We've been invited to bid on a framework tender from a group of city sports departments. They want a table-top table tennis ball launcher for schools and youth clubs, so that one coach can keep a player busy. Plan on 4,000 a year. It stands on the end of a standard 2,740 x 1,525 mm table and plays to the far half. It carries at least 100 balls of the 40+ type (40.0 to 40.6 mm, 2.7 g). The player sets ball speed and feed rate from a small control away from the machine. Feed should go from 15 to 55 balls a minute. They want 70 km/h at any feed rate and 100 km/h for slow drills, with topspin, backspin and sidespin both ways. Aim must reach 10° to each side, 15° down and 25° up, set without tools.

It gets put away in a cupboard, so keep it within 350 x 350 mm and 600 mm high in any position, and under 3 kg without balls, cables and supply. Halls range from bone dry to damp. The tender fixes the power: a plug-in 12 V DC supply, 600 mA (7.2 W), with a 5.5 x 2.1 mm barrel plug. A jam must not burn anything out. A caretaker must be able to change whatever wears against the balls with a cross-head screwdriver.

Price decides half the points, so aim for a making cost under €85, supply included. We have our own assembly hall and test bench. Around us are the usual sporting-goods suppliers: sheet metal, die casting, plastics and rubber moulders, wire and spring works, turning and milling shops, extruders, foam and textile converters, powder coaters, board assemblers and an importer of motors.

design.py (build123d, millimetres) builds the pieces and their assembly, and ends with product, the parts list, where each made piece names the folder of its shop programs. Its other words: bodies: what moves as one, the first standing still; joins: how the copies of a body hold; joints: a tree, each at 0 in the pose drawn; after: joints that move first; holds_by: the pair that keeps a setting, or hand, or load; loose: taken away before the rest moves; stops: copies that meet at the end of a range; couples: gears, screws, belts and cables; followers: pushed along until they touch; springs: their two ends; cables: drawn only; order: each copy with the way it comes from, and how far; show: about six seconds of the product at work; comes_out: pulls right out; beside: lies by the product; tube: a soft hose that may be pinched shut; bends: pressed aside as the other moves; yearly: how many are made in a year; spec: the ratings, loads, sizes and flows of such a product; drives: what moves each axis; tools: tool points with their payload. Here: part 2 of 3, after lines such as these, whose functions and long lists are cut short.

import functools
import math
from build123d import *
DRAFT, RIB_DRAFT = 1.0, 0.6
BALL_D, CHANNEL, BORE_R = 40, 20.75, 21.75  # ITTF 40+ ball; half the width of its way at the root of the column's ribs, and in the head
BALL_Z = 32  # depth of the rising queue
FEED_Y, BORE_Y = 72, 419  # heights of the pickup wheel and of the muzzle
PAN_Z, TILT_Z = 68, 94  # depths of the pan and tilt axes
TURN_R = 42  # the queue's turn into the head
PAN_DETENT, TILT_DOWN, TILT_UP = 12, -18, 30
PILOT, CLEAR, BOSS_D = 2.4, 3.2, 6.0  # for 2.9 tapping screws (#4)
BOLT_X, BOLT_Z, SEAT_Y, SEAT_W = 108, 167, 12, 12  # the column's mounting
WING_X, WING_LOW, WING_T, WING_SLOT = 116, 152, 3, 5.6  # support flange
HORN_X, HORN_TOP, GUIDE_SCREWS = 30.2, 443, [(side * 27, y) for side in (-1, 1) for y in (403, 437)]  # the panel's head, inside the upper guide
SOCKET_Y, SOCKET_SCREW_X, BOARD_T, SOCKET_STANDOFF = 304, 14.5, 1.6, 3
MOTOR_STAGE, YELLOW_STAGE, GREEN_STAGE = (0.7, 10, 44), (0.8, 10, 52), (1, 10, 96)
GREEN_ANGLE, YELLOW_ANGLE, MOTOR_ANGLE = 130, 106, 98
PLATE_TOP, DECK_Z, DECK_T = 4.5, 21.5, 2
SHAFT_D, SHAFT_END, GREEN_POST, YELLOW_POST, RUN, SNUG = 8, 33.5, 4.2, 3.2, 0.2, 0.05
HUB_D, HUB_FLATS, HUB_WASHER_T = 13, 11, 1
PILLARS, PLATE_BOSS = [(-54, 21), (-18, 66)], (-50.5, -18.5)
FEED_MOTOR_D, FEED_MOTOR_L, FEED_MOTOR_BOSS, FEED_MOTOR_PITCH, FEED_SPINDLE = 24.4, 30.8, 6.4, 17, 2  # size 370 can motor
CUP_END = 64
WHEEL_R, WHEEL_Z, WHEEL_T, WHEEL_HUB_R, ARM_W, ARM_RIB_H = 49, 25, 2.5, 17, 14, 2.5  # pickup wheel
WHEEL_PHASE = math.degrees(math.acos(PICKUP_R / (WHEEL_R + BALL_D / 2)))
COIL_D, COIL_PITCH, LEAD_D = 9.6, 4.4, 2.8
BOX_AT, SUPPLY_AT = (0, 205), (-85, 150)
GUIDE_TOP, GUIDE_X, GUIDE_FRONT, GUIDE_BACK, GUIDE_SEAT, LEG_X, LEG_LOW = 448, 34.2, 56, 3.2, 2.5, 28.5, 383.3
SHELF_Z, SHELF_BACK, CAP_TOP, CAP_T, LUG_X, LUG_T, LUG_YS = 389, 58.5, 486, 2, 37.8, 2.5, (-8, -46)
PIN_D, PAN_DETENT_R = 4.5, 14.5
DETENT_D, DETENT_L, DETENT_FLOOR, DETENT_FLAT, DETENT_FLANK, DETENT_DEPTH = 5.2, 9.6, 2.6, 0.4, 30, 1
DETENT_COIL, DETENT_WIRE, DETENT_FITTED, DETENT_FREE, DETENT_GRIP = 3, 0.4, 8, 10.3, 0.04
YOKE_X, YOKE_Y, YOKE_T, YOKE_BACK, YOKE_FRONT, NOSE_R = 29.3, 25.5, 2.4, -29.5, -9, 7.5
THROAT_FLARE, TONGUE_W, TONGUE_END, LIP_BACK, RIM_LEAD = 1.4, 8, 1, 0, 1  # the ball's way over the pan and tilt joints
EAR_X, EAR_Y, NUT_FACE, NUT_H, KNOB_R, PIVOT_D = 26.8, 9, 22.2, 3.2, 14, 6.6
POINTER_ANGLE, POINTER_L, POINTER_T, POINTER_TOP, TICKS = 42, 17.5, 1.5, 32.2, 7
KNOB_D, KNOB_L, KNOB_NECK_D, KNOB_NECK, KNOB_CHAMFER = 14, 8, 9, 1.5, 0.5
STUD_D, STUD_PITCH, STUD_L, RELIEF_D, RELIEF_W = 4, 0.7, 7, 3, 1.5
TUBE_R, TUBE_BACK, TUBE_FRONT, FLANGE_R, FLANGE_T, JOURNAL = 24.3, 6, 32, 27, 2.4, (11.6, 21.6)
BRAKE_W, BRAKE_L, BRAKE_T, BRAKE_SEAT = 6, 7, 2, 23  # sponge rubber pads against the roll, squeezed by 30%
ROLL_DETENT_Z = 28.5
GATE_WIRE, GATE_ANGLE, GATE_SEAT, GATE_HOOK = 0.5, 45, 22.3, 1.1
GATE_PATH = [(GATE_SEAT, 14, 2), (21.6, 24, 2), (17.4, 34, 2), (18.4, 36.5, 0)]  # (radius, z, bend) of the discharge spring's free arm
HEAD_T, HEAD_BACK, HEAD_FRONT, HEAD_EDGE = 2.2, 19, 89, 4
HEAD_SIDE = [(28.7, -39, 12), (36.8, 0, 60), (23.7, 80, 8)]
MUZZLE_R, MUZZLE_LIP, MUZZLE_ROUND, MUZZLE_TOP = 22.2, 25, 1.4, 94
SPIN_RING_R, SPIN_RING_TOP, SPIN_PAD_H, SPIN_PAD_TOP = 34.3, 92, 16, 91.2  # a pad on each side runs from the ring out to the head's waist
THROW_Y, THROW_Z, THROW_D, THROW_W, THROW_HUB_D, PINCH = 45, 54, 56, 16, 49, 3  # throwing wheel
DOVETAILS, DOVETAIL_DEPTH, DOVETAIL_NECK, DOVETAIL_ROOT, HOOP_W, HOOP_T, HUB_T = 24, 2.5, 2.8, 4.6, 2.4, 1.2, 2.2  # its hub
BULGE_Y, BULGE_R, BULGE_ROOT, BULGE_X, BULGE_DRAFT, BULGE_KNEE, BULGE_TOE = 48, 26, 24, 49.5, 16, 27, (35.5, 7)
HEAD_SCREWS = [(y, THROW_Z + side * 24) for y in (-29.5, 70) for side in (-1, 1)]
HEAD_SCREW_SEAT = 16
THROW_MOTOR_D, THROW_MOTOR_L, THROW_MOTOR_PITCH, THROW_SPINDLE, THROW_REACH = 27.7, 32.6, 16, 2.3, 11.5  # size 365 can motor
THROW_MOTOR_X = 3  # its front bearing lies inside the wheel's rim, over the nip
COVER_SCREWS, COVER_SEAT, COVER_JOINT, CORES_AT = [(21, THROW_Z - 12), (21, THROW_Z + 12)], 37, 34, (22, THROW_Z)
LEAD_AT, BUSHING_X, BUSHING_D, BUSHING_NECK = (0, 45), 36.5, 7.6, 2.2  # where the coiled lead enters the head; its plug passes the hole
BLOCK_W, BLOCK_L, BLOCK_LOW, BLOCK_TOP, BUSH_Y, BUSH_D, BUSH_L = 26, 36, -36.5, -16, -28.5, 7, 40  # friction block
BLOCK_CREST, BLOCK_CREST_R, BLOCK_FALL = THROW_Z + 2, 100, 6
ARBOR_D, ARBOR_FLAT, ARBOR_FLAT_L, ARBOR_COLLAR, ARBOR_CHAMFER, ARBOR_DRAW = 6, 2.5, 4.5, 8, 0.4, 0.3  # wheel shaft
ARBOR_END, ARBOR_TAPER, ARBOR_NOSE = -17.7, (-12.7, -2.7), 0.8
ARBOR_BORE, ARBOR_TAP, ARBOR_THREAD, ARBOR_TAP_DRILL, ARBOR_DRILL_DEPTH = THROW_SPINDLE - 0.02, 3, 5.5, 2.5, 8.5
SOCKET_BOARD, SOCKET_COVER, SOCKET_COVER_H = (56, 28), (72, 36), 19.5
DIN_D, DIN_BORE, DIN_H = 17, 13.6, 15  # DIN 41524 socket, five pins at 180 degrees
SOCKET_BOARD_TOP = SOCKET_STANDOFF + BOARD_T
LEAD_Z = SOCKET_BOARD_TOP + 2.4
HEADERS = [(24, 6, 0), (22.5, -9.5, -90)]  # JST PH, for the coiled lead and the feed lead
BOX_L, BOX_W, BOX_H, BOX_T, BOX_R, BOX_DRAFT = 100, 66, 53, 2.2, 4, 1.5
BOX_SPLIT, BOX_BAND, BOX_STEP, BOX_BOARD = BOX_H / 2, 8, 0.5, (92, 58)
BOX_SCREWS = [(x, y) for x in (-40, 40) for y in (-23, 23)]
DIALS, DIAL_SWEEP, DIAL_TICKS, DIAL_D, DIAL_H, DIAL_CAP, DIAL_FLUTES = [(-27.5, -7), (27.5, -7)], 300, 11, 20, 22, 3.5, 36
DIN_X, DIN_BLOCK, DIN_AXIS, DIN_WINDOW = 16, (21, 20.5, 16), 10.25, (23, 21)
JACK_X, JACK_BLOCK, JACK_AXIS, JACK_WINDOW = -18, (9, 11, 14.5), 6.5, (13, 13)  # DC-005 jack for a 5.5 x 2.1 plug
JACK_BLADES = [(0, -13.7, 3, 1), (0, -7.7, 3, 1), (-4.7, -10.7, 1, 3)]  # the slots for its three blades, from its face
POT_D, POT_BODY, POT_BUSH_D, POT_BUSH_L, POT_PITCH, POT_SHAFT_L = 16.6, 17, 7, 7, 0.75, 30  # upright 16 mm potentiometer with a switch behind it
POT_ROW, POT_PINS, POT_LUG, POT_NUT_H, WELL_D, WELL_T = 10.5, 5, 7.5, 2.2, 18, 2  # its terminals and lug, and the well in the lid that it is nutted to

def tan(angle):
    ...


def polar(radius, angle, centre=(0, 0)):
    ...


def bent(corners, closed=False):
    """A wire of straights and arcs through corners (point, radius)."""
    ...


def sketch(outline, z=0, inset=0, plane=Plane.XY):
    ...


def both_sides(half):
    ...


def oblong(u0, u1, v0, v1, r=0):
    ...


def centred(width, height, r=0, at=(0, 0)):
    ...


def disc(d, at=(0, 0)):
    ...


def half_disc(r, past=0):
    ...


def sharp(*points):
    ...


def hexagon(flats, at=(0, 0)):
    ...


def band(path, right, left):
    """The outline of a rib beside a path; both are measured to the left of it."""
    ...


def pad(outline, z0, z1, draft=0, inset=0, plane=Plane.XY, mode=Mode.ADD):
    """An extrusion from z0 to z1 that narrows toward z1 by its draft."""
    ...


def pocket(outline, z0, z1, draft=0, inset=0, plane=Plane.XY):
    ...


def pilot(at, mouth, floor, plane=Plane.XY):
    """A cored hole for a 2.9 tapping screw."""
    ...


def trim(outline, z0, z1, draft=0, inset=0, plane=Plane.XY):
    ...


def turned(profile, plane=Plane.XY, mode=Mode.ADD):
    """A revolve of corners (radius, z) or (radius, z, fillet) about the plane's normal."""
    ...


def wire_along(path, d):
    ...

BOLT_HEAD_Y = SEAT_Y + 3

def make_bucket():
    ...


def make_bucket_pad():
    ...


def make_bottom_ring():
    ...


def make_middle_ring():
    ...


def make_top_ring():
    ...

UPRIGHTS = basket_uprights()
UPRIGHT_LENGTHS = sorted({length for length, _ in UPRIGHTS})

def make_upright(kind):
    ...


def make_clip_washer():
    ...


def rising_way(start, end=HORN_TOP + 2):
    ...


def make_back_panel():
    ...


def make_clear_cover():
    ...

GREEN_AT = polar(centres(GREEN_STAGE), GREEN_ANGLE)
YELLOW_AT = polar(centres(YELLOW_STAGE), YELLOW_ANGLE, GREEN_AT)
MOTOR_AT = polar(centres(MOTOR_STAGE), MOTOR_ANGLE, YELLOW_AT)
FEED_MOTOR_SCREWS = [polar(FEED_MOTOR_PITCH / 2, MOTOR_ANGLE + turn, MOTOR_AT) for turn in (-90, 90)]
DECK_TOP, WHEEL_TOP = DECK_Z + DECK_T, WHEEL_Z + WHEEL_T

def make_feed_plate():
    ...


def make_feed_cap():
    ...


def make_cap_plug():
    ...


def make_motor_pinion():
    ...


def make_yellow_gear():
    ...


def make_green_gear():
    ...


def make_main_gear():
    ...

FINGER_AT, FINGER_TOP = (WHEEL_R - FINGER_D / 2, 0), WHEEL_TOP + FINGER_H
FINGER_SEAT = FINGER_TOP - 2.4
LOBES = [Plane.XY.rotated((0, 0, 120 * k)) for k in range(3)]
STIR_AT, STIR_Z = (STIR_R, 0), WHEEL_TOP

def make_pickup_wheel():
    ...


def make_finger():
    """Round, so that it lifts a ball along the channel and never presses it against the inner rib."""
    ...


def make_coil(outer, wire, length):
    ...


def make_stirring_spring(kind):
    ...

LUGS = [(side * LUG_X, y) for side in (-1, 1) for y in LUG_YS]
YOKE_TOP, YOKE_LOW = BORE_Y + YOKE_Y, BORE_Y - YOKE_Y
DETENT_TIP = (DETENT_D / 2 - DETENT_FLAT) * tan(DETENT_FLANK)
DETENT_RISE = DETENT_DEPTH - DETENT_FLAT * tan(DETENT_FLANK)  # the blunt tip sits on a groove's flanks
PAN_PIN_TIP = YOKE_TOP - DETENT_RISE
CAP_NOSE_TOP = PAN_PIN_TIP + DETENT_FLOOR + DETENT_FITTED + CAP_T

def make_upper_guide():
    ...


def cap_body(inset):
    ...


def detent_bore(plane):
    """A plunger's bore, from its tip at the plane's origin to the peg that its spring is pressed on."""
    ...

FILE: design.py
def make_top_cap():
    with BuildPart() as p:
        add(cap_body(0))
        for side in (-1, 1):
            pad(oblong(side * (GUIDE_X - 1.5), side * (LUG_X + 3.7), LUG_YS[0] + 4, LUG_YS[1] - 4, 0.9), GUIDE_TOP, GUIDE_TOP + LUG_T)
            gusset = sharp((-PAN_Z - PAN_DETENT_R, CAP_NOSE_TOP - 1), (8 - GUIDE_FRONT, CAP_NOSE_TOP - 1), (8 - GUIDE_FRONT, CAP_TOP - 8), (-PAN_Z - PAN_DETENT_R, CAP_NOSE_TOP + 0.5))
            with BuildPart():  # keeps the nose from creeping under the detent's spring
                pad(gusset, -8, 8, plane=Plane.YZ)
                trim(oblong(side * 5, side * 7.4, -100, 0), CAP_NOSE_TOP - 1, CAP_TOP, RIB_DRAFT)
        add(cap_body(CAP_T), mode=Mode.SUBTRACT)
        with BuildPart():  # two ribs tie the nose to the back wall
            for side in (-1, 1):
                pad(oblong(side * 5.4, side * 7.5, -GUIDE_FRONT, GUIDE_BACK), CAP_TOP - 1, GUIDE_TOP, RIB_DRAFT)
            add(cap_body(CAP_T / 2), mode=Mode.INTERSECT)
        for y, low in ((-PAN_Z, YOKE_TOP + 1.3), (-PAN_Z - PAN_DETENT_R, YOKE_TOP + 0.5)):
            pad(disc(8.4, (0, y)), CAP_NOSE_TOP - 1, low, DRAFT)
            pad(centred(14, 1.6, at=(0, y)), CAP_NOSE_TOP - 1, GUIDE_TOP, DRAFT)
        pocket(disc(PIN_D + 0.35, (0, -PAN_Z)), YOKE_TOP + 1.3, CAP_NOSE_TOP - CAP_T, RIB_DRAFT)
        detent_bore(Plane((0, -PAN_Z - PAN_DETENT_R, PAN_PIN_TIP)))
        for at in LUGS:
            pocket(disc(CLEAR, at), GUIDE_TOP, GUIDE_TOP + LUG_T)
    return p.part


def make_detent_pin():
    with BuildPart() as p:
        r, coil = DETENT_D / 2, DETENT_COIL / 2
        turned([(0, 0), (DETENT_FLAT, 0), (r, DETENT_TIP), (r - (DETENT_L - DETENT_TIP) * tan(RIB_DRAFT), DETENT_L), (coil + 0.12, DETENT_L), (coil + 0.06, DETENT_FLOOR + 1.5),
                (coil - DETENT_GRIP, DETENT_FLOOR + 0.8), (coil - DETENT_GRIP, DETENT_FLOOR), (0, DETENT_FLOOR)])
    return p.part


def make_detent_spring():
    return make_coil(DETENT_COIL, DETENT_WIRE, DETENT_FITTED)


def notch(v, depth=DETENT_DEPTH):
    """The section of a detent groove in a face at v; its flanks are those of the pin's tip."""
    half = (depth + 1) / tan(DETENT_FLANK)
    return sharp((0, v - depth), (half, v + 1), (-half, v + 1))


# ---------------------------------------------------------------- pivot guide and discharge tube, drawn about the tilt axis
PAN_AT = PAN_Z - TILT_Z
SIDE = Plane.YZ  # u is the height, v the depth, the normal points right


def round_pivot(radius, angle):
    """(u, v) on the cheek, at an angle from straight back toward straight down: the way that lifting the muzzle moves it."""
    back, down = polar(radius, angle)
    return -down, -back


YOKE_LEAN = (YOKE_FRONT - YOKE_BACK) * tan(RIB_DRAFT)
CHEEK = both_sides([(YOKE_Y - 0.06, YOKE_BACK, 0), (YOKE_Y, PAN_AT, 0), (YOKE_Y - YOKE_LEAN, YOKE_FRONT, 0), (0, 11, NOSE_R + 3)])


@functools.cache
def yoke_room():
    """The ball's way through the pivot guide: a flared throat on the pan axis, narrower than the tube's ears, then the gap between the cheeks."""
    with BuildPart() as p:
        inside, height = YOKE_X - YOKE_T, 2 * BORE_R + 0.3
        mouth = oblong(-BORE_R - THROAT_FLARE, BORE_R + THROAT_FLARE, -height / 2 - THROAT_FLARE, height / 2 + 0.3)
        loft([sketch(mouth, YOKE_BACK), sketch(centred(2 * BORE_R, height), PAN_AT)])
        pad(centred(2 * inside, height), YOKE_BACK, PAN_AT - 2)
        for back, high in ((PAN_AT, height), (YOKE_FRONT, 2 * YOKE_Y + 2)):
            pad(centred(2 * (inside + (back + KNOB_R) * tan(RIB_DRAFT)), high), back, 15, -RIB_DRAFT)
    return p.part


def make_pivot_guide():
    with BuildPart() as p:
        pad(CHEEK, -YOKE_X, YOKE_X, plane=SIDE)
        add(yoke_room(), mode=Mode.SUBTRACT)
        with BuildPart():  # a tongue carries the floor on to the tube's forked lip at any tilt
            floor = -BORE_R - 0.15 - (YOKE_FRONT - PAN_AT) * tan(RIB_DRAFT)
            pad(centred(TONGUE_W, 4, at=(0, floor - 2)), YOKE_FRONT, TONGUE_END, RIB_DRAFT)
            pocket(sharp((YOKE_LEAN - YOKE_Y, YOKE_FRONT), (-YOKE_Y - 2, YOKE_FRONT), (-YOKE_Y - 2, TONGUE_END), (floor - 1.2, TONGUE_END)), -TONGUE_W, TONGUE_W, plane=SIDE)
        for way in (-1, 1):
            r = PIN_D / 2
            turned([(0, -1), (r + 1, -1), (r + 1, 1), (r, 1), (r, 8.5), (r - 0.6, 9.5), (0, 9.5)], Plane((0, way * YOKE_Y, PAN_AT), x_dir=(1, 0, 0), z_dir=(0, way, 0)))
        for k in (-1, 0, 1):  # the three aiming zones
            groove = [(u + polar(PAN_DETENT_R, k * PAN_DETENT)[1], v, 0) for u, v, _ in notch(YOKE_Y)]
            pocket(groove, PAN_AT + 8, YOKE_FRONT + 1)
        pocket(disc(PIVOT_D + 0.2), -YOKE_X, YOKE_X, plane=SIDE)
        slack = math.degrees(0.2 / KNOB_R)
        ends = [round_pivot(KNOB_R, angle) for angle in (TILT_DOWN + slack, 0, TILT_UP - slack)]
        with BuildSketch(SIDE):
            SlotArc(Edge.make_three_point_arc(*ends), 4.4)
        extrude(amount=YOKE_X, dir=(1, 0, 0), mode=Mode.SUBTRACT)
        for k in range(TICKS):
            angle = POINTER_ANGLE + TILT_DOWN + k * (TILT_UP - TILT_DOWN) / (TICKS - 1)
            pocket(band(sharp(round_pivot(POINTER_L + 0.3, angle), round_pivot(POINTER_L + 2.8, angle)), -0.3, 0.3), YOKE_X - 0.3, YOKE_X, plane=SIDE)
    return p.part


GATE_PLANE, GATE_NOTCH = Plane.XY.rotated((0, 0, GATE_ANGLE)), TUBE_BACK + 0.8
TUBE_NUTS = [Pos(0, 0, z) * Rot(0, 90 * side, 0) * Pos(0, 0, NUT_FACE) for side, z in ((-1, 0), (1, 0), (1, -KNOB_R))]


def tube_room():
    """The ball's way through the tube, with its lead-ins, the lands for the nuts and the groove for the discharge spring."""
    with BuildPart() as p:
        back = -KNOB_R - 8
        pad(disc(2 * BORE_R), TUBE_FRONT, back, -RIB_DRAFT)
        pad(centred(2 * BORE_R, 2 * EAR_Y + 2), LIP_BACK, back, -RIB_DRAFT)  # the ears are flat inside, so that no edge of them tilts into the way
        pad(centred(2 * NUT_FACE, 8.4), back, 5)
        pad(centred(2 * NUT_FACE, 2 * EAR_Y + 2), -KNOB_R - 4.2, back, -30)
        for side, rim in ((1, TUBE_BACK), (-1, LIP_BACK)):
            with BuildPart():
                turned([(0, rim - 1), (BORE_R + 1.5 * RIM_LEAD, rim - 1), (BORE_R, rim + 2.5 * RIM_LEAD), (0, rim + 2.5 * RIM_LEAD)])
                trim(oblong(-13, 13, 0, side * TUBE_R), back, TUBE_FRONT)
        pad(oblong(BORE_R - 1, GATE_SEAT + GATE_WIRE / 2 + 0.03, -0.45, 0.45, 0.45), back, TUBE_FRONT, plane=GATE_PLANE)
        pad(oblong(BORE_R - 1, TUBE_R + 1, -0.45, 0.45), back, GATE_NOTCH, plane=GATE_PLANE)
    return p.part


def make_discharge_tube():
    with BuildPart() as p:
        back, front = JOURNAL
        turned([(0, TUBE_BACK), (TUBE_R, TUBE_BACK), (TUBE_R, back - FLANGE_T), (FLANGE_R, back - FLANGE_T + 0.3), (FLANGE_R, back - 0.2), (TUBE_R, back), (TUBE_R, front),
                (FLANGE_R, front + 0.2), (FLANGE_R, front + FLANGE_T), (TUBE_R + 0.1, front + FLANGE_T), (TUBE_R, TUBE_FRONT), (0, TUBE_FRONT)])
        with BuildPart():  # the lower half of the wall runs back to the tilt axis as a lip
            pad(disc(2 * TUBE_R), TUBE_BACK, LIP_BACK, RIB_DRAFT)
            pocket(oblong(-EAR_X, EAR_X, 0, EAR_X), TUBE_BACK, LIP_BACK)
        ear = [(-EAR_Y, back - 1.5, 0), (-6.2, -KNOB_R - 6.4, 5), (6.2, -KNOB_R - 6.4, 5), (EAR_Y, back - 1.5, 0)]
        for side in (-1, 1):
            pad(ear, side * EAR_X, side * 18, -2, plane=SIDE)
            pocket(centred(BRAKE_W + 0.2, BRAKE_L + 0.2, at=(0, sum(JOURNAL) / 2)), side * BRAKE_SEAT, side * FLANGE_R, plane=SIDE)
        add(tube_room(), mode=Mode.SUBTRACT)
        pocket(centred(TONGUE_W + 1, 10, at=(0, -TUBE_R)), back - FLANGE_T - 0.4, LIP_BACK, -RIB_DRAFT)  # the fork for the pivot guide's tongue
        for place in TUBE_NUTS:  # the nuts are moulded in, so that none can drop into the ball's way
            pocket(hexagon(7), 0, NUT_H, plane=Plane(place))
        pocket(disc(4.2), -EAR_X, EAR_X, plane=SIDE)
        pocket(disc(4.2, round_pivot(KNOB_R, 0)), 0, EAR_X, plane=SIDE)
        for k in range(4):  # topspin, backspin and both sidespins
            pocket(notch(TUBE_R), front + FLANGE_T + 1, TUBE_FRONT, plane=Plane.XY.rotated((0, 0, 90 * k)))
    return p.part


BRAKE_OUTLINE = centred(BRAKE_W, BRAKE_L, 0.5)


def make_tube_brake():
    with BuildPart() as p:
        pad(BRAKE_OUTLINE, 0, BRAKE_T)
    return p.part


# The tail is a hairpin that clips over the tube's rear rim, in a notch: no ball can drag it forward, lever it out or turn it.
GATE_OUTSIDE, GATE_BACK = TUBE_R + GATE_WIRE / 2, GATE_NOTCH - GATE_HOOK
GATE_TAIL = [(GATE_OUTSIDE, JOURNAL[0] - FLANGE_T - 0.1, 0), (GATE_OUTSIDE, GATE_BACK, GATE_HOOK), (GATE_SEAT, GATE_BACK, GATE_HOOK)]
GATE_CORNERS = [((r, 0, z), bend) for r, z, bend in GATE_TAIL + GATE_PATH]


def make_discharge_spring():
    with BuildPart() as p:
        wire_along(bent(GATE_CORNERS), GATE_WIRE)
    return p.part


def make_pivot_bush(needle=False):
    with BuildPart() as p:
        under = YOKE_X + 0.2
        turned([(2.1, EAR_X), (PIVOT_D / 2 - 0.3, EAR_X), (PIVOT_D / 2, EAR_X + 0.4), (PIVOT_D / 2, under), (4.5, under), (4.5, POINTER_TOP), (2.1, POINTER_TOP)])
        if needle:
            pad(sharp((3, -2), (POINTER_L, -0.5), (POINTER_L, 0.5), (3, 2)), under, under + POINTER_T)
    return p.part


def make_tilt_pointer():
    return make_pivot_bush(needle=True)


KNOB_TOP = KNOB_NECK + KNOB_L


def make_tilt_knob():
    with BuildPart() as p:
        stud, relief, neck, grip = STUD_D / 2, RELIEF_D / 2, KNOB_NECK_D / 2, KNOB_D / 2
        turned([(0, -STUD_L), (stud - KNOB_CHAMFER, -STUD_L), (stud, KNOB_CHAMFER - STUD_L), (stud, -RELIEF_W), (relief, -RELIEF_W), (relief, 0), (neck, 0), (neck, KNOB_NECK),
                (grip - KNOB_CHAMFER, KNOB_NECK), (grip, KNOB_NECK + KNOB_CHAMFER), (grip, KNOB_TOP - KNOB_CHAMFER), (grip - KNOB_CHAMFER, KNOB_TOP), (0, KNOB_TOP)])
    return p.part


# ---------------------------------------------------------------- head
THROW_AT = (THROW_Y, THROW_Z)
THROW_MOTOR_SCREWS = [(THROW_Y, THROW_Z + side * THROW_MOTOR_PITCH / 2) for side in (-1, 1)]
ROLL_PIN_TIP = TUBE_R - DETENT_RISE


def between_faces(back, front):
    """Seen from above, what lies between a back and a front face that both draft away from the parting."""
    return sharp((-10, back - 10 * tan(DRAFT)), (60, back + 60 * tan(DRAFT)), (60, front - 60 * tan(DRAFT)), (-10, front + 10 * tan(DRAFT)))


@functools.cache
def head_body(inset):
    """The right half of the head with its spin ring; with inset, the room inside, reaching past the parting."""
    with BuildPart() as p:
        (low_x, low, low_r), waist, (top_x, top, top_r) = HEAD_SIDE
        slope = tan(DRAFT)
        side = [(-4, low - 4 * slope, 0), (low_x, low + low_x * slope, low_r), waist, (top_x, top - top_x * slope, top_r), (-4, top + 4 * slope, 0)]
        pad(side, 0, 100, inset=inset)
        trim(between_faces(HEAD_BACK + inset, HEAD_FRONT - inset), -100, 100, plane=Plane.XZ)
        ends = p.faces().sort_by(Axis.Z)
        fillet([e for face in (ends[0], ends[-1]) for e in face.edges() if e.center().X > 0], HEAD_EDGE - inset)
        past = 1 * (inset > 0)
        split(bisect_by=SIDE.offset(-past))
        if not inset:
            with BuildPart():
                pad(side, HEAD_FRONT - 5, 100, inset=0.2)
                trim(oblong(SPIN_RING_R - 4, 50, -SPIN_PAD_H / 2, SPIN_PAD_H / 2), 0, 100)
                trim(between_faces(0, SPIN_PAD_TOP), -100, 100, plane=Plane.XZ)
        with BuildPart():
            pad(half_disc(SPIN_RING_R - inset, past), HEAD_FRONT - 5 - inset, 100)
            trim(between_faces(0, SPIN_RING_TOP - inset), -100, 100, plane=Plane.XZ)
    return p.part


@functools.cache
def bulge_body(inset):
    """The arched bulge on each side of the wheel's axis."""
    with BuildPart() as p:
        top, back, front = BULGE_Y + BULGE_R, THROW_Z - BULGE_R, THROW_Z + BULGE_R
        pad([(-4, back, 0), (top, back, BULGE_R), (top, front, BULGE_R), (-4, front, 0)], BULGE_ROOT - 2 - inset / 4, BULGE_X - inset, BULGE_DRAFT, 1.04 * inset - (2 + inset / 4) * tan(BULGE_DRAFT), SIDE)
        fillet([e for e in p.faces().sort_by(Axis.X)[-1].edges() if e.center().Y > 20], 3.5 - inset)
        toe, knee = Vector(BULGE_TOE), Vector(BULGE_X, BULGE_KNEE)
        low, high = toe - (knee - toe) * 1.5, knee + (knee - toe) * 0.5
        pocket(sharp((low.X, low.Y), (high.X, low.Y), (high.X, high.Y)), 0, 100, inset=-inset)
    return p.part


def make_head_shell(bulge):
    """What both shells share, drawn as a right half."""
    with BuildPart() as p:
        add(head_body(0))
        if bulge:
            add(bulge_body(0))
        for r, back, front in ((MUZZLE_LIP, HEAD_FRONT, MUZZLE_TOP), (FLANGE_R, JOURNAL[0] + 0.2, HEAD_BACK + 1.5)):  # muzzle lip and roll collar
            with BuildPart() as ring:
                pad(half_disc(r, 2), back - 1, front + 1)
                trim(between_faces(back, front), -50, 50, plane=Plane.XZ)
                fillet([e for e in ring.faces().sort_by(Axis.Z)[-1].edges() if e.center().X > -1.5], MUZZLE_ROUND)
                split(bisect_by=SIDE)
        add(head_body(HEAD_T), mode=Mode.SUBTRACT)
        if bulge:
            add(bulge_body(HEAD_T), mode=Mode.SUBTRACT)
        pocket(disc(2 * MUZZLE_R), HEAD_FRONT - 5, 100)
        pocket(disc(2 * TUBE_R + 0.3), 0, HEAD_BACK + 4)
        with BuildPart():  # a socket for the friction block's bushing
            pad(disc(10.6, (BUSH_Y, THROW_Z)), BLOCK_W / 2 + 0.2, 40, -RIB_DRAFT, plane=SIDE)
            add(head_body(HEAD_T / 2), mode=Mode.INTERSECT)
            pocket(disc(BUSH_D + 0.2, (BUSH_Y, THROW_Z)), 0, BUSH_L / 2 + 0.2, plane=SIDE)
            pocket(disc(5.4, (BUSH_Y, THROW_Z)), BUSH_L / 2, 27, DRAFT, plane=SIDE)
    return p.part


def make_left_shell():
    with BuildPart() as p:
        add(make_head_shell(bulge=True))
        with BuildPart():
            for at in HEAD_SCREWS:
                pad(disc(8.4, at), 0, 40, -RIB_DRAFT, plane=SIDE)
            pad(disc(7.8, (0, ROLL_DETENT_Z)), TUBE_R + 0.5, 40, -RIB_DRAFT, plane=SIDE)
            add(head_body(HEAD_T / 2), mode=Mode.INTERSECT)
        for at in HEAD_SCREWS:
            pad(disc(5.8, at), 0, -1.5, 5, plane=SIDE)  # spigots locate the right shell
            pocket(disc(3.6, at), -1.5, 22 if at[0] > 0 else 26, RIB_DRAFT, plane=SIDE)
        detent_bore(Plane((ROLL_PIN_TIP, 0, ROLL_DETENT_Z), z_dir=SIDE.z_dir))
        mirror(about=SIDE, mode=Mode.REPLACE)
    return p.part


def make_right_shell():
    with BuildPart() as p:
        add(make_head_shell(bulge=False))
        with BuildPart():
            for at in HEAD_SCREWS:
                pad(disc(8.2, at), 0, HEAD_SCREW_SEAT, -RIB_DRAFT, plane=SIDE)
                pad(disc(11.8, at), HEAD_SCREW_SEAT - 2.2, 40, -RIB_DRAFT, plane=SIDE)
            pad(disc(THROW_MOTOR_D + 5, THROW_AT), THROW_MOTOR_X - 2, 40, -DRAFT, plane=SIDE)  # the motor's well
            add(head_body(HEAD_T / 2), mode=Mode.INTERSECT)
        for at in HEAD_SCREWS:
            pocket(disc(6, at), 0, 1.7, plane=SIDE)
            pocket(disc(4.7, at), 0, HEAD_SCREW_SEAT, RIB_DRAFT, plane=SIDE)
            pocket(disc(8.5, at), HEAD_SCREW_SEAT, 40, -RIB_DRAFT, plane=SIDE)
        pocket(disc(THROW_MOTOR_D + 0.8, THROW_AT), THROW_MOTOR_X, 40, -DRAFT, plane=SIDE)
        for at, d in ((THROW_AT, 10.2), *((at, 2.8) for at in THROW_MOTOR_SCREWS)):
            pocket(disc(d, at), 0, THROW_MOTOR_X, plane=SIDE)
        for at in COVER_SCREWS:
            pad(disc(5, at), COVER_JOINT - 2, COVER_JOINT - 7.5, DRAFT, plane=SIDE)
            pad(disc(5, at), COVER_JOINT - 2, COVER_JOINT, plane=SIDE)
            pocket(disc(1.8, at), COVER_JOINT, COVER_JOINT - 7.5, RIB_DRAFT, plane=SIDE)
        pad(disc(BUSHING_D + 3, LEAD_AT), BUSHING_X - BUSHING_NECK, BUSHING_X, plane=SIDE)
        pocket(disc(BUSHING_D + 3, LEAD_AT), BUSHING_X - BUSHING_NECK, BUSHING_X - BUSHING_NECK - 3, plane=SIDE)
        for at, d in ((LEAD_AT, BUSHING_D), (CORES_AT, BUSHING_D)):
            pocket(disc(d, at), 28, 40, plane=SIDE)
    return p.part


def shell_side():
    """Seen from the front, all that lies inside the plane of the shell's upper side."""
    _, waist, top = HEAD_SIDE
    wall = Vector(top[0], top[1] - top[0] * tan(DRAFT)) - Vector(waist[:2])
    low, high = Vector(waist[:2]) - wall * 0.3, Vector(waist[:2]) + wall * 1.3
    return sharp((0, low.Y), (low.X, low.Y), (high.X, high.Y), (0, high.Y))


def make_motor_cover():
    with BuildPart() as p:
        add(bulge_body(0))
        add(bulge_body(HEAD_T), mode=Mode.SUBTRACT)
        with BuildPart():
            for at in COVER_SCREWS:
                pad(disc(7.6, at), COVER_JOINT, BULGE_X, -DRAFT, plane=SIDE)
            add(bulge_body(HEAD_T / 2), mode=Mode.INTERSECT)
        pocket(shell_side(), 0, 100)  # the rim lies on the shell's side
        pocket(oblong(-20, BULGE_TOE[1] + 1.5, 0, 100), 0, 60, plane=SIDE)
        for at in COVER_SCREWS:
            pocket(disc(4.8, at), COVER_SEAT, BULGE_X, -DRAFT, plane=SIDE)
            pocket(disc(2.5, at), COVER_JOINT, COVER_SEAT, plane=SIDE)
    return p.part


def make_wheel_shaft():
    """Along z, with the motor beyond its collar."""
    with BuildPart() as p:
        end, nose, stub, collar = ARBOR_END, ARBOR_NOSE, ARBOR_D / 2, ARBOR_COLLAR / 2
        turned([(0, end), (stub - ARBOR_CHAMFER, end), (stub, end + ARBOR_CHAMFER), *zip((stub, collar), ARBOR_TAPER), (collar, nose - ARBOR_CHAMFER), (collar - ARBOR_CHAMFER, nose), (0, nose)])
        pocket(oblong(ARBOR_FLAT, ARBOR_D, -ARBOR_D, ARBOR_D), end, end + ARBOR_FLAT_L)
        pocket(disc(ARBOR_TAP_DRILL), end, end + ARBOR_DRILL_DEPTH)
        pocket(disc(ARBOR_TAP), end, end + ARBOR_THREAD)
        pocket(disc(ARBOR_BORE), end, nose)
    return p.part


HUB_END, HUB_FACE, HUB_KEY = ARBOR_END - ARBOR_DRAW, ARBOR_TAPER[1] - 0.5, ARBOR_END + ARBOR_FLAT_L - 0.5


@functools.cache
def make_wheel_hub():
    """Dished round the motor's nose. The tyre is bonded to the rim, and locked in its dovetails and under the hoop that bridges them."""
    with BuildPart() as p:
        r, w = THROW_HUB_D / 2, THROW_W / 2
        root, under = r - DOVETAIL_DEPTH, r - DOVETAIL_DEPTH - 1.8
        turned([(0, HUB_END), (5.2, HUB_END), (6, HUB_FACE - HUB_T, 0.8), (11.8, HUB_FACE - HUB_T), (under, 0.6 - HUB_T, 0.6), (under + 0.15, -w), (r - 0.1, -w), (r, 0), (r - 0.1, w), (under + 0.15, w),
                (under, 0.6, 0.6), (11.4, HUB_FACE), (0, HUB_FACE)])
        dovetail = [(v, u, radius) for u, v, radius in both_sides([(DOVETAIL_ROOT / 2, root, 0.6), (DOVETAIL_NECK / 2, r - 0.3, 0), (DOVETAIL_NECK / 2, r + 1, 0)])][::-1]
        with BuildPart(mode=Mode.PRIVATE) as slot:
            for way in (-1, 1):
                pad(dovetail, way * w, way * HOOP_W / 2, RIB_DRAFT)
            pad(oblong(root + 0.2, r - HOOP_T, -DOVETAIL_NECK / 2, DOVETAIL_NECK / 2), -HOOP_W, HOOP_W)
        with PolarLocations(0, DOVETAILS):
            add(slot.part, mode=Mode.SUBTRACT)
        with BuildPart(mode=Mode.SUBTRACT):
            turned([(0, HUB_END), (0, ARBOR_TAPER[1]), *zip((ARBOR_COLLAR / 2, ARBOR_D / 2), ARBOR_TAPER[::-1]), (ARBOR_D / 2, HUB_END)])
            pad(disc(ARBOR_D + RUN), HUB_END, ARBOR_TAPER[0] + 2)
            pocket(oblong(ARBOR_FLAT + SNUG, ARBOR_D, -ARBOR_D, ARBOR_D), HUB_END, HUB_KEY)
    return p.part


def tyre_room():
    with BuildPart() as p:
        inside, w = THROW_HUB_D / 2 - DOVETAIL_DEPTH - 0.5, THROW_W / 2
        turned([(inside, -w), (THROW_D / 2, -w, 1.5), (THROW_D / 2, w, 1.5), (inside, w)])
    return p.part


def make_tyre():
    with BuildPart() as p:
        add(tyre_room())
        add(make_wheel_hub(), mode=Mode.SUBTRACT)
    return p.part

def make_friction_block():
    with BuildPart() as p:
        back, front, r = THROW_Z - BLOCK_L / 2, THROW_Z + BLOCK_L / 2, BALL_D / 2 + 1
        pad(oblong(-BLOCK_W / 2, BLOCK_W / 2, -front, -back, 2), BLOCK_LOW, BLOCK_TOP, plane=Plane.ZX.rotated((0, 90, 0)))
        floor = THROW_Y - THROW_D / 2 - BALL_D + PINCH
        groove = [(r + 2.6, back - 1), (r, back + 6, 10), (r, BLOCK_CREST, BLOCK_CREST_R), (r + (front + 1 - BLOCK_CREST) * tan(BLOCK_FALL), front + 1)]
        turned([(0, back - 1), *groove, (0, front + 1)], Plane((0, floor + r, 0), x_dir=(0, 1, 0), z_dir=(0, 0, 1)), Mode.SUBTRACT)
        pocket(disc(BUSH_D - 0.1, (BUSH_Y, THROW_Z)), -BLOCK_W, BLOCK_W, plane=SIDE)
    return p.part


def make_block_bushing():
    with BuildPart() as p:
        r, half = BUSH_D / 2, BUSH_L / 2
        turned([(2.1, -half), (r - 0.7, -half), (r - 0.2, -half + 0.6), (r, 0), (r - 0.2, half - 0.6), (r - 0.7, half), (2.1, half), (1.85, 0)])
    return p.part


# ---------------------------------------------------------------- connector on the column's back; z points backward
SOCKET_SCREWS = [(side * SOCKET_SCREW_X, 0) for side in (-1, 1)]


def make_connector_board():
    with BuildPart() as p:
        pad(centred(*SOCKET_BOARD), 0, BOARD_T)
        for at in SOCKET_SCREWS:
            pocket(disc(CLEAR, at), 0, BOARD_T)
    return p.part


def make_connector_cover():
    with BuildPart() as p:
        outline = centred(*SOCKET_COVER, 4)
        pad(outline, 0, SOCKET_COVER_H, DRAFT)
        fillet(p.faces().sort_by(Axis.Z)[-1].edges(), 2)
        pocket(outline, 0, SOCKET_COVER_H - 1.8, DRAFT, 1.8)
        for at in SOCKET_SCREWS:
            pad(disc(9.4, at), SOCKET_COVER_H - 1, SOCKET_BOARD_TOP, DRAFT)
            pocket(disc(6.4, at), SOCKET_COVER_H, SOCKET_BOARD_TOP + 1.6, DRAFT)
            pocket(disc(CLEAR, at), SOCKET_BOARD_TOP, SOCKET_COVER_H)
        pocket(disc(DIN_D + 0.6), SOCKET_COVER_H - 2, SOCKET_COVER_H)
        for (x, y, turn), width in zip(HEADERS, (BUSHING_D, 5.2)):  # a notch for each lead
            top = LEAD_Z + width / 2
            notch_plane = Plane((x, y, 0), x_dir=(*polar(1, turn + 90), 0), z_dir=(*polar(1, turn), 0))
            pocket(both_sides([(width / 2 + 0.2, -1, 0), (width / 2, top, width / 2 - 0.1)]), 4, 14, plane=notch_plane)
    return p.part


# ---------------------------------------------------------------- control box
BOX_PLAN = centred(BOX_L, BOX_W, BOX_R)
BOX_SEAT = BOX_SPLIT - BOARD_T
SOCKET_FACE = BOX_W / 2 - 0.5
POT_FACE, POT_SHAFT_END = BOX_SPLIT + POT_BODY, POT_BODY + POT_SHAFT_L


def make_control_board():
    with BuildPart() as p:
        pad(centred(*BOX_BOARD), 0, BOARD_T)
        for at in BOX_SCREWS:
            pocket(disc(CLEAR, at), 0, BOARD_T)
        for x, y, width, length in JACK_BLADES:
            pocket(centred(width, length, 0.5, (JACK_X + x, SOCKET_FACE + y)), 0, BOARD_T)
    return p.part


@functools.cache
def case_half(end, inset):
    """The outside of a half from the split to its end, or with inset the room in it."""
    with BuildPart() as p:
        way = math.copysign(1, end - BOX_SPLIT)
        pad(BOX_PLAN, BOX_SPLIT, end - way * inset, BOX_DRAFT, inset)
        fillet(p.faces().sort_by(Axis.Z)[-1 if way > 0 else 0].edges(), 3 - inset)
    return p.part


def make_case_bottom():
    with BuildPart() as p:
        add(case_half(0, 0))
        with BuildPart(mode=Mode.SUBTRACT):  # the wall steps in below a band under the split
            pad(centred(2 * BOX_L, 2 * BOX_W), 0, BOX_SPLIT - BOX_BAND)
            add(Pos(0, 0, -BOX_STEP) * case_half(0, BOX_STEP), mode=Mode.SUBTRACT)
        add(case_half(0, BOX_T), mode=Mode.SUBTRACT)
        pocket(BOX_PLAN, BOX_SPLIT, BOX_SPLIT - 2, BOX_DRAFT, BOX_T / 2)  # the rebate for the top's lip
        for at in BOX_SCREWS:
            pad(disc(10.2, at), 1, BOX_SEAT, RIB_DRAFT)
            pocket(disc(6.6, at), 0, BOX_SEAT - 1.8, RIB_DRAFT)
            pocket(disc(CLEAR, at), 0, BOX_SEAT)
    return p.part


def make_case_top():
    with BuildPart() as p:
        add(case_half(BOX_H, 0))
        pad(BOX_PLAN, BOX_SPLIT, BOX_SPLIT - 1.7, BOX_DRAFT, BOX_T / 2 + 0.1)
        add(case_half(BOX_H, BOX_T), mode=Mode.SUBTRACT)
        pocket(BOX_PLAN, BOX_SPLIT, BOX_SPLIT - 2, inset=BOX_T)
        for at in BOX_SCREWS:
            pad(disc(BOSS_D + 0.4, at), BOX_H - 1, BOX_SPLIT, RIB_DRAFT)
            pilot(at, BOX_SPLIT, BOX_H - BOX_T - 3)
        for x, (width, height) in ((DIN_X, DIN_WINDOW), (JACK_X, JACK_WINDOW)):
            pocket(centred(width, 10, at=(x, BOX_W / 2)), BOX_SPLIT - 2, BOX_SPLIT + height, 2)
        for at in DIALS:  # each potentiometer is nutted to the floor of a well, and its lug takes the switch's torque
            pad(disc(WELL_D + 2 * WELL_T, at), BOX_H - 1, POT_FACE, DRAFT)
            pocket(disc(WELL_D, at), BOX_H, POT_FACE + WELL_T, DRAFT)
            for hole in (disc(POT_BUSH_D + 0.3, at), centred(1.6, 3.1, at=(at[0] - POT_LUG, at[1]))):
                pocket(hole, POT_FACE, POT_FACE + WELL_T)
            for k in range(DIAL_TICKS):
                angle = 90 + DIAL_SWEEP * (0.5 - k / (DIAL_TICKS - 1))
                pocket(band(sharp(polar(13, angle, at), polar(17, angle, at)), -0.4, 0.4), BOX_H - 0.3, BOX_H)
    return p.part


def make_control_knob():
    with BuildPart() as p:
        r = DIAL_D / 2
        turned([(r - 1.3, 0), (r + 1.2, 0), (r + 1.1, 1.5), (r + 0.2, 3.5), (r, DIAL_H - DIAL_CAP), (r - 0.6, DIAL_H - DIAL_CAP), (r - 0.7, DIAL_H, 1.2), (0, DIAL_H), (0, DIAL_H - 2), (r - 2.4, DIAL_H - 2)])
        with BuildPart(mode=Mode.PRIVATE) as flute:
            pad(disc(0.8, (r + 0.2, 0)), 4, DIAL_H, -DRAFT)
        with PolarLocations(0, DIAL_FLUTES):
            add(flute.part, mode=Mode.SUBTRACT)
        pad(disc(9.4), DIAL_H - 1, DIAL_H - 9.5, DRAFT)
        pocket(disc(5.91), DIAL_H - 9.5, DIAL_H - 2)  # for a knurled split shaft of 6
        pocket(oblong(-0.4, 0.4, 3, r - 2), DIAL_H - 0.3, DIAL_H)  # the mark that the dial is read by
    return p.part


# ---------------------------------------------------------------- bought parts
def make_screw(d, length, head_d, head_h, pointed=False):
    with BuildPart() as p:
        tip = [(0.1 * d, -length), (d / 2, 0.8 * d - length)] if pointed else [(0.38 * d, -length), (d / 2, 0.12 * d - length)]
        turned([(0, -length), *tip, (d / 2, 0), (head_d / 2, 0), (head_d / 2, head_h, 0.5 * head_h), (0, head_h)])
        arm, half = 0.275 * head_d, 0.06 * head_d
        pocket(both_sides(sharp((half, -arm), (half, -half), (arm, -half), (arm, half), (half, half), (half, arm))), 0.4 * head_h, head_h + 1)
    return p.part


def make_bolt():
    with BuildPart() as p:
        pad(hexagon(8), 0, 3.5)
        turned([(0, -20), (1.9, -20), (2.5, -19.4), (2.5, 0), (0, 0)])
    return p.part


def make_nut(d=4, flats=7, height=NUT_H):
    with BuildPart() as p:
        pad(hexagon(flats), 0, height)
        pocket(disc(d), 0, height)
    return p.part


def make_wing_nut():
    with BuildPart() as p:
        turned([(0, 0), (5, 0), (4, 6.5), (0, 6.5)])
        pad(both_sides([(4.5, 2.3, 0), (13, 10, 2), (10, 13.6, 2), (3.5, 6, 0)]), -1, 1, plane=Plane.XZ)
        pocket(disc(5), 0, 13)
    return p.part


def make_washer(bore, outside, thickness):
    with BuildPart() as p:
        pad(disc(outside), 0, thickness)
        pocket(disc(bore), 0, thickness)
    return p.part


TERMINAL_Y, TERMINAL_L = 8.5, 2.6


def make_motor(d, length, boss, pitch, screw, spindle, socket=None):
    """A can motor: its face at z = 0, the spindle toward +z; on its back a socket, or the tags of its leads."""
    with BuildPart() as p:
        turned([(0, -length - 2), (4, -length - 2), (4, -length), (d / 2, -length), (d / 2, 0, 1), (boss / 2, 0), (boss / 2, 1.7), (0, 1.7)])
        pocket(disc(spindle + 0.06), -length + 2, 2)
        for side in (-1, 1):
            pocket(disc(screw, (side * pitch / 2, 0)), -4, 0)
            if not socket:
                pad(centred(2.8, 0.5, at=(0, side * TERMINAL_Y)), -length - TERMINAL_L, -length)
        if socket:
            add(socket * make_header())
            pad(centred(7, 3.6, at=(0, d / 2 + 1.2)), 0.3 - length, 7.3 - length)  # a resettable fuse, glued to the can and wired between socket and winding
    return p.part


def make_rotor(length, spindle, reach):
    with BuildPart() as p:
        turned([(0, 2.1 - length), (spindle / 2, 2.1 - length), (spindle / 2, reach - 0.3), (spindle / 2 - 0.3, reach), (0, reach)])
    return p.part


def make_din_socket():
    with BuildPart() as p:
        pad(disc(DIN_D), 0, DIN_H)
        pocket(disc(DIN_BORE), DIN_H - 9, DIN_H)
    return p.part


def make_block_socket(size, axis, bore):
    """A board socket with its mouth at y = 0, facing +y."""
    with BuildPart() as p:
        width, height, depth = size
        pad(oblong(-width / 2, width / 2, -depth, 0), 0, height)
        pocket(disc(bore, (0, axis)), 0, 9, plane=Plane.XZ)
    return p.part


def make_plug(nose, grip, length):
    with BuildPart() as p:
        turned([(0, -9), (nose / 2, -9), (nose / 2, 1), (grip / 2, 1, 0.5), (grip / 2, 0.55 * length), (0.28 * grip, 0.7 * length), (0.2 * grip, length), (0, length)])
    return p.part


def make_header():
    with BuildPart() as p:
        pad(oblong(-3.8, 3.8, -2.95, 2.95), 0, 4.8)
        pocket(oblong(-1.5, 3.8, -2.3, 2.3), 0.6, 4.2)
    return p.part


def make_lead_plug():
    with BuildPart() as p:
        pad(oblong(-1.5, 3.8, -2.32, 2.32), 0.6, 4.2)
        pad(oblong(3.8, 5.3, -2.9, 2.9), 0.3, 4.5)
    return p.part


def make_lead_bushing():
    """Moulded on the coiled lead: flange and tail outside the wall, at z = 0, and a barb inside it."""
    with BuildPart() as p:
        bore, neck = LEAD_D / 2, BUSHING_D / 2
        turned([(bore, -BUSHING_NECK - 2), (neck - 0.4, -BUSHING_NECK - 2), (neck + 0.6, -BUSHING_NECK - 0.4), (neck + 0.6, -BUSHING_NECK), (neck, -BUSHING_NECK), (neck, 0),
                (neck + 0.7, 0), (neck + 0.7, 1), (bore + 1, 1.2), (bore + 0.5, 4), (bore, 4)])
    return p.part


def make_potentiometer():
    with BuildPart() as p:
        top = POT_BODY + POT_BUSH_L
        turned([(0, 0), (POT_D / 2, 0), (POT_D / 2, POT_BODY), (POT_BUSH_D / 2, POT_BODY), (POT_BUSH_D / 2, top), (3.03, top), (3.03, 2), (0, 2)])
        pad(centred(1.2, 2.8, at=(-POT_LUG, 0)), POT_BODY, POT_BODY + 1.8)
        pad(oblong(-7.5, 7.5, -POT_ROW - 1, -5), POT_BODY - 4, POT_BODY - 2.8)
        for k in (-1, 0, 1):
            pad(centred(1, 0.4, at=(k * POT_PINS, -POT_ROW)), 0, POT_BODY - 4)
    return p.part


def make_pot_shaft():
    with BuildPart() as p:
        pad(disc(6), 2, POT_SHAFT_END)
        pocket(centred(8, 1), POT_SHAFT_END - 9, POT_SHAFT_END)
    return p.part


def make_supply():
    with BuildPart() as p:
        pad(centred(46, 62, 5), 0, 34)
        fillet(p.faces().sort_by(Axis.Z)[-1].edges(), 3)
        for side in (-1, 1):  # CEE 7/16 plug pins
            pad(disc(4, (side * 9.5, 16)), 34, 53)
    return p.part


def make_ball():
    with BuildPart() as p:
        Sphere(BALL_D / 2)
    return p.part


# ---------------------------------------------------------------- places
COLUMN = Rot(90, 0, 0)
FEED = COLUMN * Pos(0, FEED_Y)
PICKUP = FEED * Rot(0, 0, WHEEL_PHASE)
HEAD = COLUMN * Pos(0, BORE_Y, TILT_Z)
THROW = HEAD * Pos(0, *THROW_AT)
SOCKET = Plane((0, 0, SOCKET_Y), x_dir=(-1, 0, 0), z_dir=(0, 1, 0)).location
BOX = Pos(*BOX_AT) * Rot(0, 0, 180)
RIGHT, LEFT, OVER, BACKWARD = Rot(0, 90, 0), Rot(0, -90, 0), Rot(180, 0, 0), Rot(-90, 0, 0)
FEED_MOTOR = FEED * Pos(*MOTOR_AT, DECK_TOP) * Rot(0, 0, MOTOR_ANGLE - 90) * OVER
THROW_MOTOR = THROW * Pos(THROW_MOTOR_X, 0, 0) * LEFT
MOTOR_SOCKET = Pos(0, -TERMINAL_Y, -THROW_MOTOR_L) * Rot(0, 0, -90) * OVER
HEADER_PLACES = [SOCKET * Pos(x, y, SOCKET_BOARD_TOP) * Rot(0, 0, turn) for x, y, turn in HEADERS]
DIN_PLUGS = [SOCKET * Pos(0, 0, SOCKET_BOARD_TOP + DIN_H), BOX * Pos(DIN_X, SOCKET_FACE, BOX_SPLIT + DIN_AXIS) * BACKWARD]
DC_PLUG = BOX * Pos(JACK_X, SOCKET_FACE, BOX_SPLIT + JACK_AXIS) * BACKWARD
DIN_PLUG_L, DC_PLUG_L = 40, 30
LEAD_BUSHINGS = [SOCKET * Pos(SOCKET_COVER[0] / 2, HEADERS[0][1], LEAD_Z) * RIGHT, HEAD * Pos(BUSHING_X, *LEAD_AT) * RIGHT]


def meshed(wheel_phase, stage, angle):
    """The turn at which a pinion, lying at that angle from its wheel, has a tooth in the wheel's gap."""
    return angle + 180 - (180 - (angle - wheel_phase) * stage[2]) / stage[1]


GREEN_PHASE = meshed(WHEEL_PHASE, GREEN_STAGE, GREEN_ANGLE)
YELLOW_PHASE = meshed(GREEN_PHASE, YELLOW_STAGE, YELLOW_ANGLE)
PINION_PHASE = meshed(YELLOW_PHASE, MOTOR_STAGE, MOTOR_ANGLE)


def point(place, *local):
    return [round(v, 3) for v in (place * Pos(*local)).position]


def queue():
    """The balls in the column, each on the one below, from the pickup wheel's rim up to the discharge spring."""
    way = bent([*(((x, -BALL_Z, y), r) for x, y, r in rising_way(FEED_Y)[:-1]), ((0, -BALL_Z, BORE_Y), TURN_R), ((0, -200, BORE_Y), 0)])
    balls, reach, low = [Vector(0, -BALL_Z, FEED_Y)], WHEEL_R + BALL_D / 2, 0
    while balls[-1].Y > -TILT_Z:
        high = low + 2 * reach / way.length
        for _ in range(20):
            mid = (low + high) / 2
            low, high = (mid, high) if (way @ mid - balls[-1]).length < reach else (low, mid)
        balls, reach = balls + [way @ low], BALL_D
    *rising, panning, waiting = balls[1:]
    return [*rising, panning + Vector(0, -0.5, 0), waiting + Vector(0, -2, BALL_D / 2 - BORE_R)]  # the last two lie a little apart


QUEUE = queue()
# The loose balls: each centre, and the way back out of one that rolls under an overhang. They lie clear of the stirring springs' sweep
HEAP = [
    (-47.6, -68.4, 83.4, [0, -25, 0]), (-72.7, -39.3, 95.2, [-15, 0, 5]), (99.6, -15, 100.9, [-10, -5, 0]), (-99.9, -14.8, 111.5, [5, -10, 20]), (-23.4, -73.1, 115, [5, -15, 0]),
    (-85.4, -14.4, 148.9, [0, -5, 0]), (47.8, -75.6, 82.5), (83.6, -60.3, 95.2), (84.4, -39.1, 129.2), (107.7, -27.6, 159.8, [-5, 0, 5]), (-47.7, -108.5, 83.1),
    (-38, -146.7, 90.6), (-76.5, -136.9, 96.5), (-79.6, -88.5, 96.8), (-23.9, -113.3, 115.1), (16.5, -78.3, 118.1), (-93.2, -60.6, 122.3), (-91.3, -113.8, 125.7),
    (-50.7, -140.2, 128.1), (-55.6, -92.8, 128.7), (-5.7, -75.6, 151.5), (-102, -88.3, 154.9), (-70.3, -116.2, 159.8), (-84.2, -52.8, 160.7), (-40.2, -90.3, 165.7),
    (-111, -27.7, 176.9), (-74.5, -85.6, 186), (-109.9, -66.9, 188.1), (-77, -47.2, 199.8), (-115, -38.3, 215.7), (-129, -40.4, 253.3, [5, 0, 5]), (47.4, -115.7, 84.3),
    (29.6, -149.2, 97.2), (-6.4, -152.7, 114.7), (15.7, -118.4, 118.8), (-88.4, -153.5, 131), (-7.6, -117.7, 151.5), (-21.8, -155.2, 151.7), (-63.5, -155.7, 162.9),
    (-100.9, -141.1, 167.1), (-36.5, -128.5, 177.7), (-107.6, -108.3, 189.3), (-71.8, -123.3, 199.7), (-92.3, -157.6, 202.7), (-115.3, -130.7, 221.6), (-117.5, -87.1, 221.9),
    (-128.4, -96.5, 259.4, [5, -5, 0]), (69.6, -147.3, 95.3), (80.4, -99.9, 100.9), (56.3, -75.6, 121.8), (55.4, -122.1, 123.1), (95.4, -77.6, 130.7), (93.8, -118.1, 134.1),
    (76.6, -154.4, 134.1), (31.3, -154.5, 136.9), (32.3, -115.7, 155.3), (69.5, -94.9, 156), (100.2, -147.1, 165.8), (56, -155.9, 168.5), (12.1, -146.5, 171.3),
    (104.3, -107.6, 171.4), (69.7, -122.2, 185.4), (-10.9, -157.6, 202.2), (34.7, -157.6, 202.5), (76.7, -157.7, 202.9), (11.7, -168.6, 233.5), (55.4, -171.4, 234),
    (32.6, -178.7, 266.3, [0, 5, 5]), (-51, -157.6, 201.2), (-70.5, -168.9, 234.4), (-113.1, -170.5, 234.5), (-91.4, -180, 266.9, [0, 5, 5]), (-5.9, -96.7, 185.6),
    (-39.8, -89.1, 205.8), (-31.2, -126.6, 217.5), (-74.6, -92.6, 225.5), (-65.1, -129.3, 238.8), (-100, -124.8, 258.2), (-126.7, -153.1, 268.1, [5, 0, 10]), (34.3, -75.6, 155.4),
    (106.5, -66.9, 167.8), (73, -72.5, 189.1), (83.8, -14.4, 189.2), (27, -75.6, 194.8), (27, -117.7, 195.1), (-84.8, -7.2, 199.4), (112.4, -44.4, 200.4), (108.1, -132.7, 202.4),
    (110.6, -84.5, 203.6), (115.3, -6.3, 212.7), (65.9, -41.2, 213.2), (56.1, -98.3, 214.7), (-4.7, -75.4, 219.7), (61.2, -2, 220.3), (-122.5, 0.1, 224.8), (-58.1, -22.5, 225.2),
    (5, -113.4, 228.4), (79, -127.8, 229.6), (83.1, -73.1, 230.5), (103, -168, 231.4), (-50.4, -61.2, 232.6), (-30.7, -173.7, 233.2), (35.1, -69.9, 233.7), (39.5, -133.2, 234),
    (123.1, -62.4, 234.7), (123.9, -119.1, 236.7), (96.8, -32.2, 237.2), (-85.1, 3.8, 238.9), (-89.8, -58.3, 239.7), (-29, -96.4, 243.8), (56.9, -28.5, 250.2), (124.7, 1.6, 250.9),
    (50.7, -100.5, 254.4), (93.5, -101.8, 256.5), (124.9, -156.8, 263.1), (86.1, -177.1, 266.6), (-8.9, -175.4, 267.3), (-50, -175.2, 268.4), (64.6, -134.5, 270.8),
    (-23, -123.9, 274.7), (-61, -136.1, 278.9), (114.3, -129.5, 290.6), (13.7, -163, 298.1),
]

if __name__ == "__main__":
    tapping = make_screw(2.9, 9.5, 5.5, 2.4, pointed=True)
    short_tapping = make_screw(2.9, 8, 5.5, 2.4, pointed=True)
    long_tapping = make_screw(2.9, 13, 5.5, 2.4, pointed=True)
    head_screw = make_screw(4.2, 32, 8, 3.5, pointed=True)
    cover_screw = make_screw(2.2, 9.5, 4.2, 1.8, pointed=True)
    m3_screw, m25_screw, pivot_screw = make_screw(3, 5, 5.6, 2.4), make_screw(2.5, 5, 5, 2.1), make_screw(4, 10, 8, 3.1)
    bolt, wing_nut, nut, large_washer, hub_washer = make_bolt(), make_wing_nut(), make_nut(), make_washer(5.3, 15, 1.2), make_washer(3.2, 15, HUB_WASHER_T)
    clip_washer, finger, brake, ball = make_clip_washer(), make_finger(), make_tube_brake(), make_ball()
    detent_pin, detent_spring, knob = make_detent_pin(), make_detent_spring(), make_control_knob()
    header, lead_plug, din_plug = make_header(), make_lead_plug(), make_plug(DIN_BORE, 16, DIN_PLUG_L)
    potentiometer, pot_shaft, panel_nut = make_potentiometer(), make_pot_shaft(), make_nut(POT_BUSH_D, 10, POT_NUT_H)
    uprights = [[place * wire for length, place in UPRIGHTS if length == size] for size, wire in zip(UPRIGHT_LENGTHS, map(make_upright, range(len(UPRIGHT_LENGTHS))))]
    mounts = [Pos(side * BOLT_X, 0, BOLT_Z) for side in (-1, 1)]
    lobes = [PICKUP * lobe.location for lobe in LOBES]
    dials = [BOX * Pos(x, y, BOX_SPLIT) for x, y in DIALS]
    pan_pin = Pos(0, -PAN_Z - PAN_DETENT_R, PAN_PIN_TIP)
    roll_pin = HEAD * Pos(-ROLL_PIN_TIP, 0, ROLL_DETENT_Z) * LEFT

    assembly = Compound(children=[
        make_bucket(),  # Bucket-1
        make_bucket_pad(),  # Bucket pad-1
        make_bottom_ring(),  # Bottom ring-1
        make_middle_ring(),  # Middle ring-1
        make_top_ring(),  # Top ring-1
        *uprights[0],  # Upright A
        *uprights[1],  # Upright B
        *uprights[2],  # Upright C
        *uprights[3],  # Upright D
        *uprights[4],  # Upright E
        *uprights[5],  # Upright F
        *uprights[6],  # Upright G
        *uprights[7],  # Upright H
        *[mount * Pos(0, BOLT_HEAD_Y) * BACKWARD * bolt for mount in mounts],  # Mounting bolt
        *[mount * Pos(0, SEAT_Y - WING_T - 3) * COLUMN * large_washer for mount in mounts],  # Large washer
        *[mount * Pos(0, SEAT_Y - WING_T) * COLUMN * clip_washer for mount in mounts],  # Clip washer
        *[mount * Pos(0, SEAT_Y - WING_T - 4.2) * COLUMN * Rot(0, 0, 90) * wing_nut for mount in mounts],  # Wing nut
        COLUMN * make_back_panel(),  # Back panel-1
        COLUMN * make_clear_cover(),  # Clear cover-1
        FEED * make_feed_plate(),  # Feed plate-1
        *[FEED * Pos(*at) * OVER * tapping for at in (*PILLARS, PLATE_BOSS)],  # Tapping screw
        PICKUP * make_main_gear(),  # Main gear-1
        FEED * Pos(*GREEN_AT) * Rot(0, 0, GREEN_PHASE) * make_green_gear(),  # Green gear-1
        FEED * Pos(*YELLOW_AT) * Rot(0, 0, YELLOW_PHASE) * make_yellow_gear(),  # Yellow gear-1
        FEED * Pos(*MOTOR_AT) * Rot(0, 0, PINION_PHASE) * make_motor_pinion(),  # Motor pinion-1
        FEED_MOTOR * make_motor(FEED_MOTOR_D, FEED_MOTOR_L, FEED_MOTOR_BOSS, FEED_MOTOR_PITCH, 3, FEED_SPINDLE),  # Feed motor-1
        FEED_MOTOR * make_rotor(FEED_MOTOR_L, FEED_SPINDLE, 10.5),  # Feed rotor-1
        *[FEED * Pos(*at, DECK_Z) * OVER * m3_screw for at in FEED_MOTOR_SCREWS],  # Feed motor screw
        FEED * make_feed_cap(),  # Feed cap-1
        *[FEED * Pos(*at, DECK_TOP) * tapping for at in PILLARS],  # Tapping screw
        FEED * Pos(*MOTOR_AT, CUP_END) * make_cap_plug(),  # Cap plug-1
        PICKUP * make_pickup_wheel(),  # Pickup wheel-1
        FEED * Pos(0, 0, SHAFT_END) * hub_washer,  # Hub washer-1
        FEED * Pos(0, 0, SHAFT_END + HUB_WASHER_T) * tapping,  # Tapping screw-6
        *[lobe * Pos(*FINGER_AT) * finger for lobe in lobes],  # Finger
        *[lobe * Pos(*FINGER_AT, FINGER_SEAT) * short_tapping for lobe in lobes],  # Finger screw
        lobes[0] * Pos(*STIR_AT, STIR_Z) * make_stirring_spring(0),  # Long stirring spring-1
        lobes[1] * Pos(*STIR_AT, STIR_Z) * make_stirring_spring(1),  # Medium stirring spring-1
        lobes[2] * Pos(*STIR_AT, STIR_Z) * make_stirring_spring(2),  # Short stirring spring-1
        make_upper_guide(),  # Upper guide-1
        *[Pos(x, GUIDE_SEAT, z) * BACKWARD * tapping for x, z in GUIDE_SCREWS],  # Tapping screw
        make_top_cap(),  # Top cap-1
        *[Pos(*at, GUIDE_TOP + LUG_T) * tapping for at in LUGS],  # Tapping screw
        FEED * OVER * hub_washer,  # Hub washer-2
        FEED * OVER * Pos(0, 0, HUB_WASHER_T) * tapping,  # Tapping screw-15
        *[place * detent_pin for place in (pan_pin, roll_pin)],  # Detent pin
        *[place * Pos(0, 0, DETENT_FLOOR) * detent_spring for place in (pan_pin, roll_pin)],  # Detent spring
        HEAD * make_pivot_guide(),  # Pivot guide-1
        HEAD * make_discharge_tube(),  # Discharge tube-1
        HEAD * GATE_PLANE.location * make_discharge_spring(),  # Discharge spring-1
        *[HEAD * Pos(0, 0, sum(JOURNAL) / 2) * way * Pos(0, 0, BRAKE_SEAT) * Rot(0, 0, 90) * brake for way in (LEFT, RIGHT)],  # Tube brake
        *[HEAD * place * nut for place in TUBE_NUTS],  # Tube nut
        HEAD * LEFT * make_pivot_bush(),  # Pivot bush-1
        HEAD * RIGHT * Rot(0, 0, -POINTER_ANGLE) * make_tilt_pointer(),  # Tilt pointer-1
        *[HEAD * way * Pos(0, 0, POINTER_TOP) * pivot_screw for way in (LEFT, RIGHT)],  # Pivot screw
        HEAD * Pos(YOKE_X, 0, -KNOB_R) * RIGHT * make_tilt_knob(),  # Tilt knob-1
        HEAD * make_left_shell(),  # Left shell-1
        HEAD * make_right_shell(),  # Right shell-1
        *[HEAD * Pos(HEAD_SCREW_SEAT, *at) * RIGHT * head_screw for at in HEAD_SCREWS],  # Head screw
